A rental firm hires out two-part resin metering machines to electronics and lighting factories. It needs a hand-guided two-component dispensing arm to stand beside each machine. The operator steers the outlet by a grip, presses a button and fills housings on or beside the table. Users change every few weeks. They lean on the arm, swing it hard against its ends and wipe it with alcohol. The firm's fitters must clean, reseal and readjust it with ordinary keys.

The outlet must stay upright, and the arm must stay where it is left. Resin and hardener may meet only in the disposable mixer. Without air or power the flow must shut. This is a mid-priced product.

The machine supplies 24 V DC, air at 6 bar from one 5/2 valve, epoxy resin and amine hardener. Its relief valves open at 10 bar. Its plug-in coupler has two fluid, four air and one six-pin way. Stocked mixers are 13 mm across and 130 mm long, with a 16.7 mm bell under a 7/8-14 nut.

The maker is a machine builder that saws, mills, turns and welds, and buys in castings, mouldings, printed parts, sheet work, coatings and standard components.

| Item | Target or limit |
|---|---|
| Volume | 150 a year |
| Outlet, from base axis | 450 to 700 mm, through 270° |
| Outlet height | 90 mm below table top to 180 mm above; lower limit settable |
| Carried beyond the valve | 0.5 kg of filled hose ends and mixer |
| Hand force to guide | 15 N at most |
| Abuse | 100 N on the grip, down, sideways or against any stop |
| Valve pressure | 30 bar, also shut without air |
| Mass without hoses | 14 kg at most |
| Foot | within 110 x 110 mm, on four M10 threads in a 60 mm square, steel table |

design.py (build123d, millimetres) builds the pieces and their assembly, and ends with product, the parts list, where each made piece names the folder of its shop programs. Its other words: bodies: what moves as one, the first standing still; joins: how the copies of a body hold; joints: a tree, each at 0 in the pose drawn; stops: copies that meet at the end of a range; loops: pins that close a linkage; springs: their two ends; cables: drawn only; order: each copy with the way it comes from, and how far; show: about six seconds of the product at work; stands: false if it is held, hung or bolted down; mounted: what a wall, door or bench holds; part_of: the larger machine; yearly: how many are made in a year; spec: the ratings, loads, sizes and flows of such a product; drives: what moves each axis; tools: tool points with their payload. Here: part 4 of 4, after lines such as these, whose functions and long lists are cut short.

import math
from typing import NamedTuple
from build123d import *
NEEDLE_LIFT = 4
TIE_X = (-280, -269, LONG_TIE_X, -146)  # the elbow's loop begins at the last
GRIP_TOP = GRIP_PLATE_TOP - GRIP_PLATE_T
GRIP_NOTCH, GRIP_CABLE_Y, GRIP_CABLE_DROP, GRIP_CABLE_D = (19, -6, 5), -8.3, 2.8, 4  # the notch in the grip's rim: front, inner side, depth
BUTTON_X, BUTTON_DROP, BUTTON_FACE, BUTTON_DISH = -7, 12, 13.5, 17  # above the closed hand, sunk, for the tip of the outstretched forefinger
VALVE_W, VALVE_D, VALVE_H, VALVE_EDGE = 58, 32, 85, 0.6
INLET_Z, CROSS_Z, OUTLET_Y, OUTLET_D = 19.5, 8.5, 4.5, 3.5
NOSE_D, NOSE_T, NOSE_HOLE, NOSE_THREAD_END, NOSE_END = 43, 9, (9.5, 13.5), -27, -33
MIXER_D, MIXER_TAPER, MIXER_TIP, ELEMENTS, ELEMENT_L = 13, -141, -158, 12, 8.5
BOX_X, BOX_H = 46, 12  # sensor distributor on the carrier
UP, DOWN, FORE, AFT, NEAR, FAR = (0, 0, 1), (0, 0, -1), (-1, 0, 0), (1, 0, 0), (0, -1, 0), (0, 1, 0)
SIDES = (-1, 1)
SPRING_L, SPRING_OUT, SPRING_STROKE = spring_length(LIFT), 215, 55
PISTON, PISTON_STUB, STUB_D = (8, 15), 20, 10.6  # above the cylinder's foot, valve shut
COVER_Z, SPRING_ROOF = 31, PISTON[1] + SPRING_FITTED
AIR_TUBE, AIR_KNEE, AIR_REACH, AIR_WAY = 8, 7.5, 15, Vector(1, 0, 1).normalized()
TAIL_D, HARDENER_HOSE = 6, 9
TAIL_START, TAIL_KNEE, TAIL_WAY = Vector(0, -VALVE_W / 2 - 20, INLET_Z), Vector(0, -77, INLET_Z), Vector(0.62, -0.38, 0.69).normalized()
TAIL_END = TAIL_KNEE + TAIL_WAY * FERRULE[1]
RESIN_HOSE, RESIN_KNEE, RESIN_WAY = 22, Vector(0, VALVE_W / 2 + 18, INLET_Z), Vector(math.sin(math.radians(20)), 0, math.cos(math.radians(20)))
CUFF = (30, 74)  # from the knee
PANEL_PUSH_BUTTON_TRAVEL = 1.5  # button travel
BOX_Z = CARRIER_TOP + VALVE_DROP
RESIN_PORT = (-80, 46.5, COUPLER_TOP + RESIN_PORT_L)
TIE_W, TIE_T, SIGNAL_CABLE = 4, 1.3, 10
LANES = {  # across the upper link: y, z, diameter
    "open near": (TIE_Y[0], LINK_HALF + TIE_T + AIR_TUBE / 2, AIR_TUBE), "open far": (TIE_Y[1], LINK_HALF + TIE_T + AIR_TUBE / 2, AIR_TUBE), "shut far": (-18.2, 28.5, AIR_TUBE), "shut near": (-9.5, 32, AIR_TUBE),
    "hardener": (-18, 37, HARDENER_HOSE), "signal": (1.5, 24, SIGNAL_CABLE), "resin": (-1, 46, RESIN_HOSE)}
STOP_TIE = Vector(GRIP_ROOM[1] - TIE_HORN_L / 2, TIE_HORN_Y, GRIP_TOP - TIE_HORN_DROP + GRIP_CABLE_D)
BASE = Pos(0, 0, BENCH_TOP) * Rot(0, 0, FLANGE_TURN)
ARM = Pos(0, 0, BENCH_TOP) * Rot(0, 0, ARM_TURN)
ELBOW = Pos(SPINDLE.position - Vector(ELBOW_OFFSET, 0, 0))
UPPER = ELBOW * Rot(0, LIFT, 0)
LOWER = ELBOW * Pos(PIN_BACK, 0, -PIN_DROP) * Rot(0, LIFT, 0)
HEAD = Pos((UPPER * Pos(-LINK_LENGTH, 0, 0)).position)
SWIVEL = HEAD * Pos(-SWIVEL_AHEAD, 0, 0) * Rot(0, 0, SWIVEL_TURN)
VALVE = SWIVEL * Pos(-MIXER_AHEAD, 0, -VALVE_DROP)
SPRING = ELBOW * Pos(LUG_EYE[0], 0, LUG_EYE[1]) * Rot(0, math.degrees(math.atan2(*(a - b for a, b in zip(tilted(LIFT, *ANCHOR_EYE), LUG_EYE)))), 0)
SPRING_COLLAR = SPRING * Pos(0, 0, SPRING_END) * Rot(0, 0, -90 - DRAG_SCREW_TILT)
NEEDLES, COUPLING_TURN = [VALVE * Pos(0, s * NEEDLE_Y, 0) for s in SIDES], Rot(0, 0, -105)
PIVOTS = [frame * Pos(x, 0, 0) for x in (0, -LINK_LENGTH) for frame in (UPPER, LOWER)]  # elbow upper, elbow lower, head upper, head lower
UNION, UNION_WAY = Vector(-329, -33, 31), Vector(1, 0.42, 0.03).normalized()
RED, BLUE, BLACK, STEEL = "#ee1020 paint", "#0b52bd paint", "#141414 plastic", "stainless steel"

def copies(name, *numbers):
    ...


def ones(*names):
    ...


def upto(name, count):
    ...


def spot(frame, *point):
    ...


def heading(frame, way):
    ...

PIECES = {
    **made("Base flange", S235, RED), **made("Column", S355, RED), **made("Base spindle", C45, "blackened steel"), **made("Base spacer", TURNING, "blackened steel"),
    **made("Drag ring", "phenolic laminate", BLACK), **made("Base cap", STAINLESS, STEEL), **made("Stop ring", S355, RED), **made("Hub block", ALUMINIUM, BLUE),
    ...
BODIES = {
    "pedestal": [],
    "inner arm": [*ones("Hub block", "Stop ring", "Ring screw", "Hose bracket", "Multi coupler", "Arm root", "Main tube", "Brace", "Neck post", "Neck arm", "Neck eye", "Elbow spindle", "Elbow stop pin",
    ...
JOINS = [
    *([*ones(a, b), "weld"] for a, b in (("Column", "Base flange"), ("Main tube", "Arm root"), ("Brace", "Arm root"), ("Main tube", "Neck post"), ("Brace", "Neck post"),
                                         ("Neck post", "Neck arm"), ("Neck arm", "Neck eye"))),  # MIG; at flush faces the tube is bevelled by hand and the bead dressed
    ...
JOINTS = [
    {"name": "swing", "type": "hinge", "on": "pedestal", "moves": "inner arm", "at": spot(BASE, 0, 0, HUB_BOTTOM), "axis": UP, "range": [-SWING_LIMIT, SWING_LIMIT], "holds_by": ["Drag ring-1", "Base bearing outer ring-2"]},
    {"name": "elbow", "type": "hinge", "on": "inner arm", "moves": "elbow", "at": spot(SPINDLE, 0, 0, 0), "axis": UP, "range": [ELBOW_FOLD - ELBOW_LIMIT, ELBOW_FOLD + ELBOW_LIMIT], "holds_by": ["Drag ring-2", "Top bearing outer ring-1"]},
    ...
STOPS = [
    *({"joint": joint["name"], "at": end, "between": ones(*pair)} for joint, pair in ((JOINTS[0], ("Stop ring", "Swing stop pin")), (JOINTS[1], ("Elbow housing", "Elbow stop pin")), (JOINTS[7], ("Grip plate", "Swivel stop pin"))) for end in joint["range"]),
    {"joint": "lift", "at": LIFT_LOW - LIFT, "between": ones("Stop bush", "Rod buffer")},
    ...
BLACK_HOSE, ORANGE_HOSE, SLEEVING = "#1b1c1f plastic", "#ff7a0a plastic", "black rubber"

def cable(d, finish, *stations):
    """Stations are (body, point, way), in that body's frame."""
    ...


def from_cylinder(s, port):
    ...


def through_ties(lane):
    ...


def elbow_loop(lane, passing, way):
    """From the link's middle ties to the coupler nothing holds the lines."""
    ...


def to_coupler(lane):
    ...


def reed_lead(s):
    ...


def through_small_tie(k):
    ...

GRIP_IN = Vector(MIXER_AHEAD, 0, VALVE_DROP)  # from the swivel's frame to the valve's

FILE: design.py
CABLES = [
    cable(RESIN_HOSE, SLEEVING, ("valve", RESIN_KNEE + RESIN_WAY * (CUFF[0] + 14), RESIN_WAY), ("valve", RESIN_KNEE + RESIN_WAY * (CUFF[1] + 2), RESIN_WAY), ("head", (-22, 18, 54), (1, -0.14, 0.12)), *through_ties("resin"),
          *elbow_loop("resin", (16, 71), (1, 0.65, 0.5)), ("inner arm", RESIN_PORT, DOWN)),
    # 290 from the ferrule to the first tie, in a bow to the side: the swivel's far stop takes 280.
    cable(HARDENER_HOSE, STEEL, ("valve", TAIL_END - TAIL_WAY * 10, TAIL_WAY), ("valve", TAIL_END, TAIL_WAY), ("head", (-14, -158, -6), (1, -0.64, 0.59)), ("head", (19, -163, 1), (1, 0.25, -0.06)), ("head", (63, -54, 15), (0.43, 1, -0.06)),
          ("upper link", (TIE_X[0], *LANES["hardener"][:2]), (1, 0.3, 0.05)), *(("upper link", (x, *LANES["hardener"][:2]), AFT) for x in (TIE_X[1] + 20, TIE_X[-1])), *to_coupler("hardener")),
    cable(AIR_TUBE, ORANGE_HOSE, from_cylinder(-1, 1), ("head", (-56, -40, 37), (1, -0.25, 0.3)), through_small_tie(2), ("upper link", (-365, -49, 30), (1, 0.25, 0)), ("upper link", UNION - UNION_WAY * 10, UNION_WAY), ("upper link", UNION, UNION_WAY)),
    cable(AIR_TUBE, ORANGE_HOSE, ("upper link", UNION, UNION_WAY), ("upper link", UNION + UNION_WAY * 10, UNION_WAY), *through_ties("shut near"), *to_coupler("shut near")),
    cable(AIR_TUBE, BLACK_HOSE, from_cylinder(-1, 0), ("head", (-57, -41, 21), (1, -0.3, 0.4)), through_small_tie(0), ("upper link", (-337, -55, 13), (1, 0.3, 0.05)), *through_ties("open near"), *to_coupler("open near")),
    cable(AIR_TUBE, BLACK_HOSE, from_cylinder(1, 1), ("head", (-41, -11, 41), (1, -0.15, 0.1)), ("upper link", (-341, -28, 24), (1, -0.1, -0.55)), *through_ties("shut far"), *to_coupler("shut far")),
    cable(AIR_TUBE, BLACK_HOSE, from_cylinder(1, 0), ("upper link", (-391, -2, 24), (1, -0.1, -0.1)), *through_ties("open far"), *to_coupler("open far")),
    cable(SIGNAL_CABLE, SLEEVING, ("valve", (BOX_X + 2.5, 0, BOX_Z + BOX_H), UP), ("head", (-59, -29, 21), (1, -0.6, 0.9)), through_small_tie(1), ("upper link", (-347, -14, 27), (1, 0.5, 0.3)), *through_ties("signal"), *to_coupler("signal")),
    *(reed_lead(s) for s in SIDES),
    cable(GRIP_CABLE_D, BLACK_HOSE, ("valve", (BOX_X - 5, -16, BOX_Z + 6), NEAR), ("valve", (25, -60, 69), (-0.55, -1, -0.4)), ("valve", (14, -100, 45), (0.65, -0.3, -1)), ("valve", (58, -78, 18), (1, 0.75, -0.25)),
          ("valve", (116, -38, 10), (1, 0.85, -0.05)), ("valve", (128, -18, 9.5), (-0.15, 1, 0)), ("valve", GRIP_IN + Vector(GRIP_NOTCH[0], GRIP_CABLE_Y, GRIP_TOP - GRIP_CABLE_DROP), (-1, 0.3, -0.1)), ("valve", GRIP_IN + STOP_TIE, FORE),
          ("valve", GRIP_IN + Vector(BUTTON_X + 2, STOP_TIE.Y, GRIP_TOP - BUTTON_DROP), (-1, 0, -0.7))),
]


def put(names, frame, way, travel):
    return {"put": [names] if isinstance(names, str) else names, "from": heading(frame, way), "travel": travel}


def first(*names):
    return {"put": list(names)}


def group(name, *steps):
    return {"group": name, "steps": list(steps)}


def from_sides(frame, names, travel, by_turns=False):
    """Copies that come from the near side, and as many from the far side."""
    half = len(names) // 2
    near, far = (names[::2], names[1::2]) if by_turns else (names[:half], names[half:])
    return [put(near, frame, NEAR, travel), put(far, frame, FAR, travel)]


def bearing(name, k):
    return [f"{name} bearing inner ring-{k}", f"{name} bearing outer ring-{k}"]


def link(frame, sleeves):
    """Sleeves welded in, bushes pressed in."""
    return [put(copies("Link sleeve", *sleeves), frame, NEAR, 60), *from_sides(frame, copies("Link bush", *(n for k in sleeves for n in (2 * k - 1, 2 * k))), 20, True)]


def pin_ends(frame, way, *ends):
    return [put(copies("Pivot washer", *ends), frame, way, 10), put(copies("Pivot screw", *ends), frame, way, 20)]


def elbow_plate(hand, way, *numbers):
    return [put(f"{hand} elbow plate-1", ELBOW, way, 12), *(put(copies(name, *numbers), ELBOW, way, 25) for name in ("Elbow washer", "Elbow screw", "Wide cap", "Wide cap screw"))]


ORDER = [
    first("Base flange-1"), put("Column-1", BASE, UP, 20), put("Base spindle-1", BASE, UP, 30), put("Base spindle screw-1", BASE, DOWN, 70), put("Swing stop pin-1", BASE, UP, 30),
    put(upto("Bench washer", 4), BASE, UP, 10), put(upto("Bench screw", 4), BASE, UP, 40),
    group("arm weldment", first("Arm root-1"), put(ones("Main tube", "Brace"), ARM, AFT, 20), put("Neck post-1", ARM, UP, 40), put("Neck arm-1", ARM, AFT, 30), put("Neck eye-1", ARM, AFT, 20)),
    group("inner arm", first("Hub block-1"), put(bearing("Base", 1), ARM, DOWN, 20), put("Base spacer-1", ARM, UP, 60), put(bearing("Base", 2), ARM, UP, 20), put("@arm weldment", ARM, AFT, 25),
          put(upto("Root dowel", 2), ARM, NEAR, 50), put("Stop ring-1", ARM, DOWN, 10), put("Ring screw-1", ARM, DOWN, 30),
          *from_sides(ARM, upto("Hub plate", 2), 10), *from_sides(ARM, upto("Hub washer", 6), 10), *from_sides(ARM, upto("Hub screw", 6), 25)),
    put("@inner arm", BASE, UP, 85), put("Drag ring-1", BASE, UP, 10), put("Drag wave spring-1", BASE, UP, 10), put("Base cap-1", BASE, UP, 15), put("Base cap screw-1", BASE, UP, 35),
    group("coupler", first("Hose bracket-1"), put("Multi coupler-1", ARM, FORE, 10), put(upto("Coupler screw", 2), ARM, AFT, 20)),
    put("@coupler", ARM, FORE, 30), put(upto("Bracket screw", 2), ARM, FORE, 25),
    # The elbow is put together on the bench; the press bears on the spindle and on the lower inner ring, never on the balls. Then it slips into the neck's eye.
    group("spindle", first("Elbow spindle-1"), put(upto("Spindle dowel", 2), ARM, UP, 20), put("Elbow stop pin-1", ARM, AFT, 15), put("Elbow wave spring-1", ARM, DOWN, 110), put("Drag ring-2", ARM, DOWN, 105)),
    group("elbow", first("Elbow housing-1"), *from_sides(ELBOW, upto("Elbow dowel", 4), 15), put(bearing("Top", 1), ELBOW, UP, 30), put("Elbow spacer-1", ELBOW, DOWN, 100), put(bearing("Elbow", 1), ELBOW, DOWN, 20),
          put("@spindle", ELBOW, UP, 125), put("Elbow cap-1", ELBOW, DOWN, 10), put("Elbow cap screw-1", ELBOW, DOWN, 25), put("Spring lug-1", ELBOW, FORE, 25), put("Balance screw-1", ELBOW, UP, 65),
          *elbow_plate("Right", FAR, 3, 4), put(upto("Link pin", 2), ELBOW, NEAR, 15), *pin_ends(ELBOW, FAR, 2, 4)),
    put("@elbow", ELBOW, DOWN, 30), put("Spindle washer-1", ARM, UP, 10), put("Elbow spindle screw-1", ARM, UP, 25),
    put(copies("Disc spring", 2, 4), ELBOW, NEAR, 70), put(copies("Thrust washer", 2, 4), ELBOW, NEAR, 70),
    # The rail goes in before the sleeves are welded, and stays in while the link is coated.
    group("upper link", first("Upper link-1"), {"put": ["Anchor rail-1"], "path": [heading(UPPER, (0, 0, 0.2)), heading(UPPER, (-400, 0, 0))]}, *link(UPPER, (1, 3)),
          put(copies("Rail washer", 1, 2), UPPER, DOWN, 10), put(copies("Rail screw", 1, 2), UPPER, DOWN, 20), put("Rail washer-3", UPPER, NEAR, 10), put("Rail screw-3", UPPER, NEAR, 20)),
    put("@upper link", UPPER, NEAR, 70),
    group("anchor", first("Spring anchor-1"), put(upto("Anchor dowel", 2), UPPER, DOWN, 25)),
    group("gas spring", first("Gas spring tube-1", "Gas spring rod-1"), put("Spring collar-1", SPRING, UP, 80), put("Stop bush-1", SPRING, UP, 80), put("Rod buffer-1", SPRING, UP, 20), put("Rod washer-1", SPRING, UP, 15),
          put("Gas spring eye-1", SPRING, UP, 15), put("@anchor", UPPER, FORE, 25), put("Anchor pin-1", UPPER, FAR, 25)),
    put("@gas spring", UPPER, DOWN, 40), put("Eye screw-1", ELBOW, NEAR, 45), put(copies("Rail washer", 4, 5), UPPER, DOWN, 10), put(ones("Anchor screw", "Anchor rear screw"), UPPER, DOWN, 25),
    put("Drag screw-1", SPRING_COLLAR, AFT, 15), put("Drag nut-1", SPRING_COLLAR, AFT, 15),
    group("lower link", first("Lower link-1"), *link(LOWER, (2, 4)), put("Rivet nut-1", LOWER, UP, 15), put("Tall buffer-1", LOWER, UP, 15)),
    put("@lower link", ELBOW, NEAR, 70), put(copies("Thrust washer", 1, 3), ELBOW, NEAR, 12), put(copies("Disc spring", 1, 3), ELBOW, NEAR, 12), *elbow_plate("Left", NEAR, 1, 2), *pin_ends(ELBOW, NEAR, 1, 3),

    put(copies("Link pin", 3, 4), HEAD, NEAR, 70), *from_sides(HEAD, copies("Thrust washer", 5, 6, 7, 8), 12, True), *from_sides(HEAD, copies("Disc spring", 5, 6, 7, 8), 12, True),
    # The button is wired first; its lead is passed through the hole and the nut, and the nut is run up from above.
    group("grip", first("Grip-1"), put(upto("Grip insert", 2), SWIVEL, UP, 12), put("Shot button nut-1", SWIVEL, UP, 25), put(ones("Shot button body", "Shot button"), SWIVEL, FAR, 30),
          {"put": ["Stop tie-1"], "in_place": "tied"}),
    group("carrier", first("Carrier-1"), put("Carrier dowel-1", SWIVEL, DOWN, 12), put("Carrier dowel-2", SWIVEL, FORE, 12)),
    group("head", first("Grip plate-1"), put("Swivel pin-1", SWIVEL, DOWN, 95), put("@grip", SWIVEL, DOWN, 10), put(upto("Grip screw", 2), SWIVEL, UP, 20),
          group("block", first("Swivel block-1"), put("Swivel bush-1", HEAD, UP, 15), put("Swivel bush-2", HEAD, DOWN, 15), put("Swivel stop pin-1", HEAD, DOWN, 15), *from_sides(HEAD, upto("Head dowel", 4), 15)),
          put("@block", HEAD, UP, 90), put("Swivel ring-1", HEAD, UP, 25), put("Swivel wave spring-1", HEAD, UP, 15), put("Swivel cap-1", HEAD, UP, 15), put("Swivel cap screw-1", HEAD, UP, 25)),
    put("@head", HEAD, FORE, 80), *from_sides(HEAD, ones("Left head plate", "Right head plate"), 12), *from_sides(HEAD, upto("Head boss", 2), 10), *from_sides(HEAD, upto("Boss screw", 2), 30),
    *pin_ends(HEAD, NEAR, 5, 7), *pin_ends(HEAD, FAR, 6, 8),
    put("@carrier", SWIVEL, UP, 15), put(upto("Carrier screw", 2), SWIVEL, DOWN, 20), put("Sensor distributor-1", VALVE, UP, 10), put(upto("Distributor screw", 2), VALVE, UP, 25),
    put("Back plate-1", VALVE, FORE, 15), put(upto("Back plate screw", 2), VALVE, FORE, 35), put(upto("Valve dowel", 2), VALVE, FORE, 15), put("Dowel set screw-1", VALVE, NEAR, 10),
    *(group(f"cylinder {k}", first(f"Air cylinder body-{k}", f"Air cylinder rod-{k}"), put(f"Closing spring-{k}", VALVE, UP, 25), put(f"Air cylinder cover-{k}", VALVE, UP, 15), put(f"Coupling-{k}", VALVE, DOWN, 15),
            put(f"Needle-{k}", VALVE * COUPLING_TURN, FAR, 12), put(f"Reed switch-{k}", VALVE, UP, 40), put(f"Reed screw-{k}", VALVE, FORE, 10), put(copies("Air fitting", 2 * k - 1, 2 * k), VALVE, AFT, 10)) for k in (1, 2)),
    *(group(f"guide {k}", first(f"Needle guide-{k}"), put(f"Guide seal-{k}", VALVE, DOWN, 6), put(f"Needle seal-{k}", VALVE, UP, 6)) for k in (1, 2)),
    group("nose", first("Outlet nose-1"), put(upto("Nose dowel", 2), VALVE, UP, 10), put(upto("Outlet seal", 2), VALVE, UP, 10)),
    group("valve", first("Valve body-1"), *from_sides(VALVE, upto("Passage plug", 2), 10), put(upto("Seat seal", 2), VALVE, UP, 80), put(upto("Valve seat", 2), VALVE, UP, 80),
          put("@guide 1", VALVE, UP, 65), put("@guide 2", VALVE, UP, 65), put(upto("Gland nut", 2), VALVE, UP, 60),
          put("@cylinder 1", VALVE, UP, 80), put("@cylinder 2", VALVE, UP, 80), put(upto("Cylinder screw", 8), VALVE, UP, 45), put("@nose", VALVE, DOWN, 10), put(upto("Nose screw", 2), VALVE, DOWN, 40),
          put(ones("Hardener fitting", "Hose tail"), VALVE, NEAR, 15), put(ones("Resin elbow", "Hose cuff"), VALVE, FAR, 15)),
    put("@valve", VALVE, FORE, 70), put("Valve screw-1", VALVE, FORE, 50), put(ones("Mixer tube", "Mixer elements"), VALVE, DOWN, 15), put("Mixer nut-1", VALVE, DOWN, 145),
    put("Air union-1", UPPER, UP, 20), {"put": [*upto("Cable tie", 3), *ones("Long tie", "Small tie"), *upto("Loop tie", 4)], "in_place": "tied"},
]


def shot(lift):
    return {"move": {"button": PANEL_PUSH_BUTTON_TRAVEL * bool(lift), "hardener needle": lift, "resin needle": lift}, "seconds": 0.4}


product = {
    "name": "Hand-guided two-component dispensing arm",
    "yearly": 150,
    "pieces": PIECES,
    "bodies": BODIES,
    "joins": JOINS,
    "joints": JOINTS,
    "stops": STOPS,
    "loops": [{"between": ["lower link", "head"], "at": spot(PIVOTS[3], 0, 0, 0), "axis": FAR}, {"between": ["spring rod", "upper link"], "at": spot(SPRING, 0, 0, SPRING_L), "axis": FAR}],
    "springs": [{"copy": f"Closing spring-{k + 1}", "from": [name, spot(NEEDLES[k], 0, 0, VALVE_H + PISTON[1])], "to": ["valve", spot(NEEDLES[k], 0, 0, VALVE_H + SPRING_ROOF)]}
                for k, name in enumerate(("hardener needle", "resin needle"))],
    "drives": [{"joint": name, "by": [f"Air cylinder body-{k}", f"Air cylinder rod-{k}"], "rated": 90, "peak": 121, "speed": 80} for k, name in ((1, "hardener needle"), (2, "resin needle"))],
    "tools": [{"on": "Mixer tube-1", "at": spot(VALVE, 0, 0, MIXER_TIP), "payload_kg": 0.5}],  # filled hose ends and mixer; the valve is drawn
    "cables": CABLES,
    "order": ORDER,
    "show": [{"move": {"lift": 22, "swing": 25, "elbow": 45, "swivel": -45}, "seconds": 1.5}, {"move": {"lift": -6}, "seconds": 0.8}, shot(NEEDLE_LIFT), shot(0),
             {"move": {"lift": 12, "swing": -20, "elbow": -25, "swivel": 40}, "seconds": 1.4}, {"move": {"lift": -6}, "seconds": 0.6}, shot(NEEDLE_LIFT), shot(0),
             {"move": {"lift": 0, "swing": 0, "elbow": 0, "swivel": 0}, "seconds": 1}],
    "stands": False,
    "mounted": ["Base flange-1", *upto("Bench screw", 4)],
    "part_of": "resin potting machine",
    "spec": {
        "grams": 11800,
        "volts": 24,
        "flows": [{"of": fluid, "bar": 30, "in": spot(VALVE, 0, s * (VALVE_W / 2 + 4), INLET_Z), "out": spot(VALVE, 0, s * OUTLET_Y, NOSE_END + 2), "open": {needle: NEEDLE_LIFT}, "shut": {needle: 0}, "bore": 2.5}
                  for s, fluid, needle in ((-1, "amine hardener", "hardener needle"), (1, "epoxy resin", "resin needle"))],
        "loads": [*({"on": "Grip-1", "newtons": 100, "way": way, "at": spot(SWIVEL, 9, 0, GRIP_TOP - 55)} for way in (DOWN, FAR)), {"in": "Valve body-1", "bar": 30},
                  *({"joint": joint, "newton_metres": torque} for joint, torque in (("swing", 76), ("elbow", 47), ("lift", 38), ("swivel", 10)))],  # that 100 N against each stop
    },
}
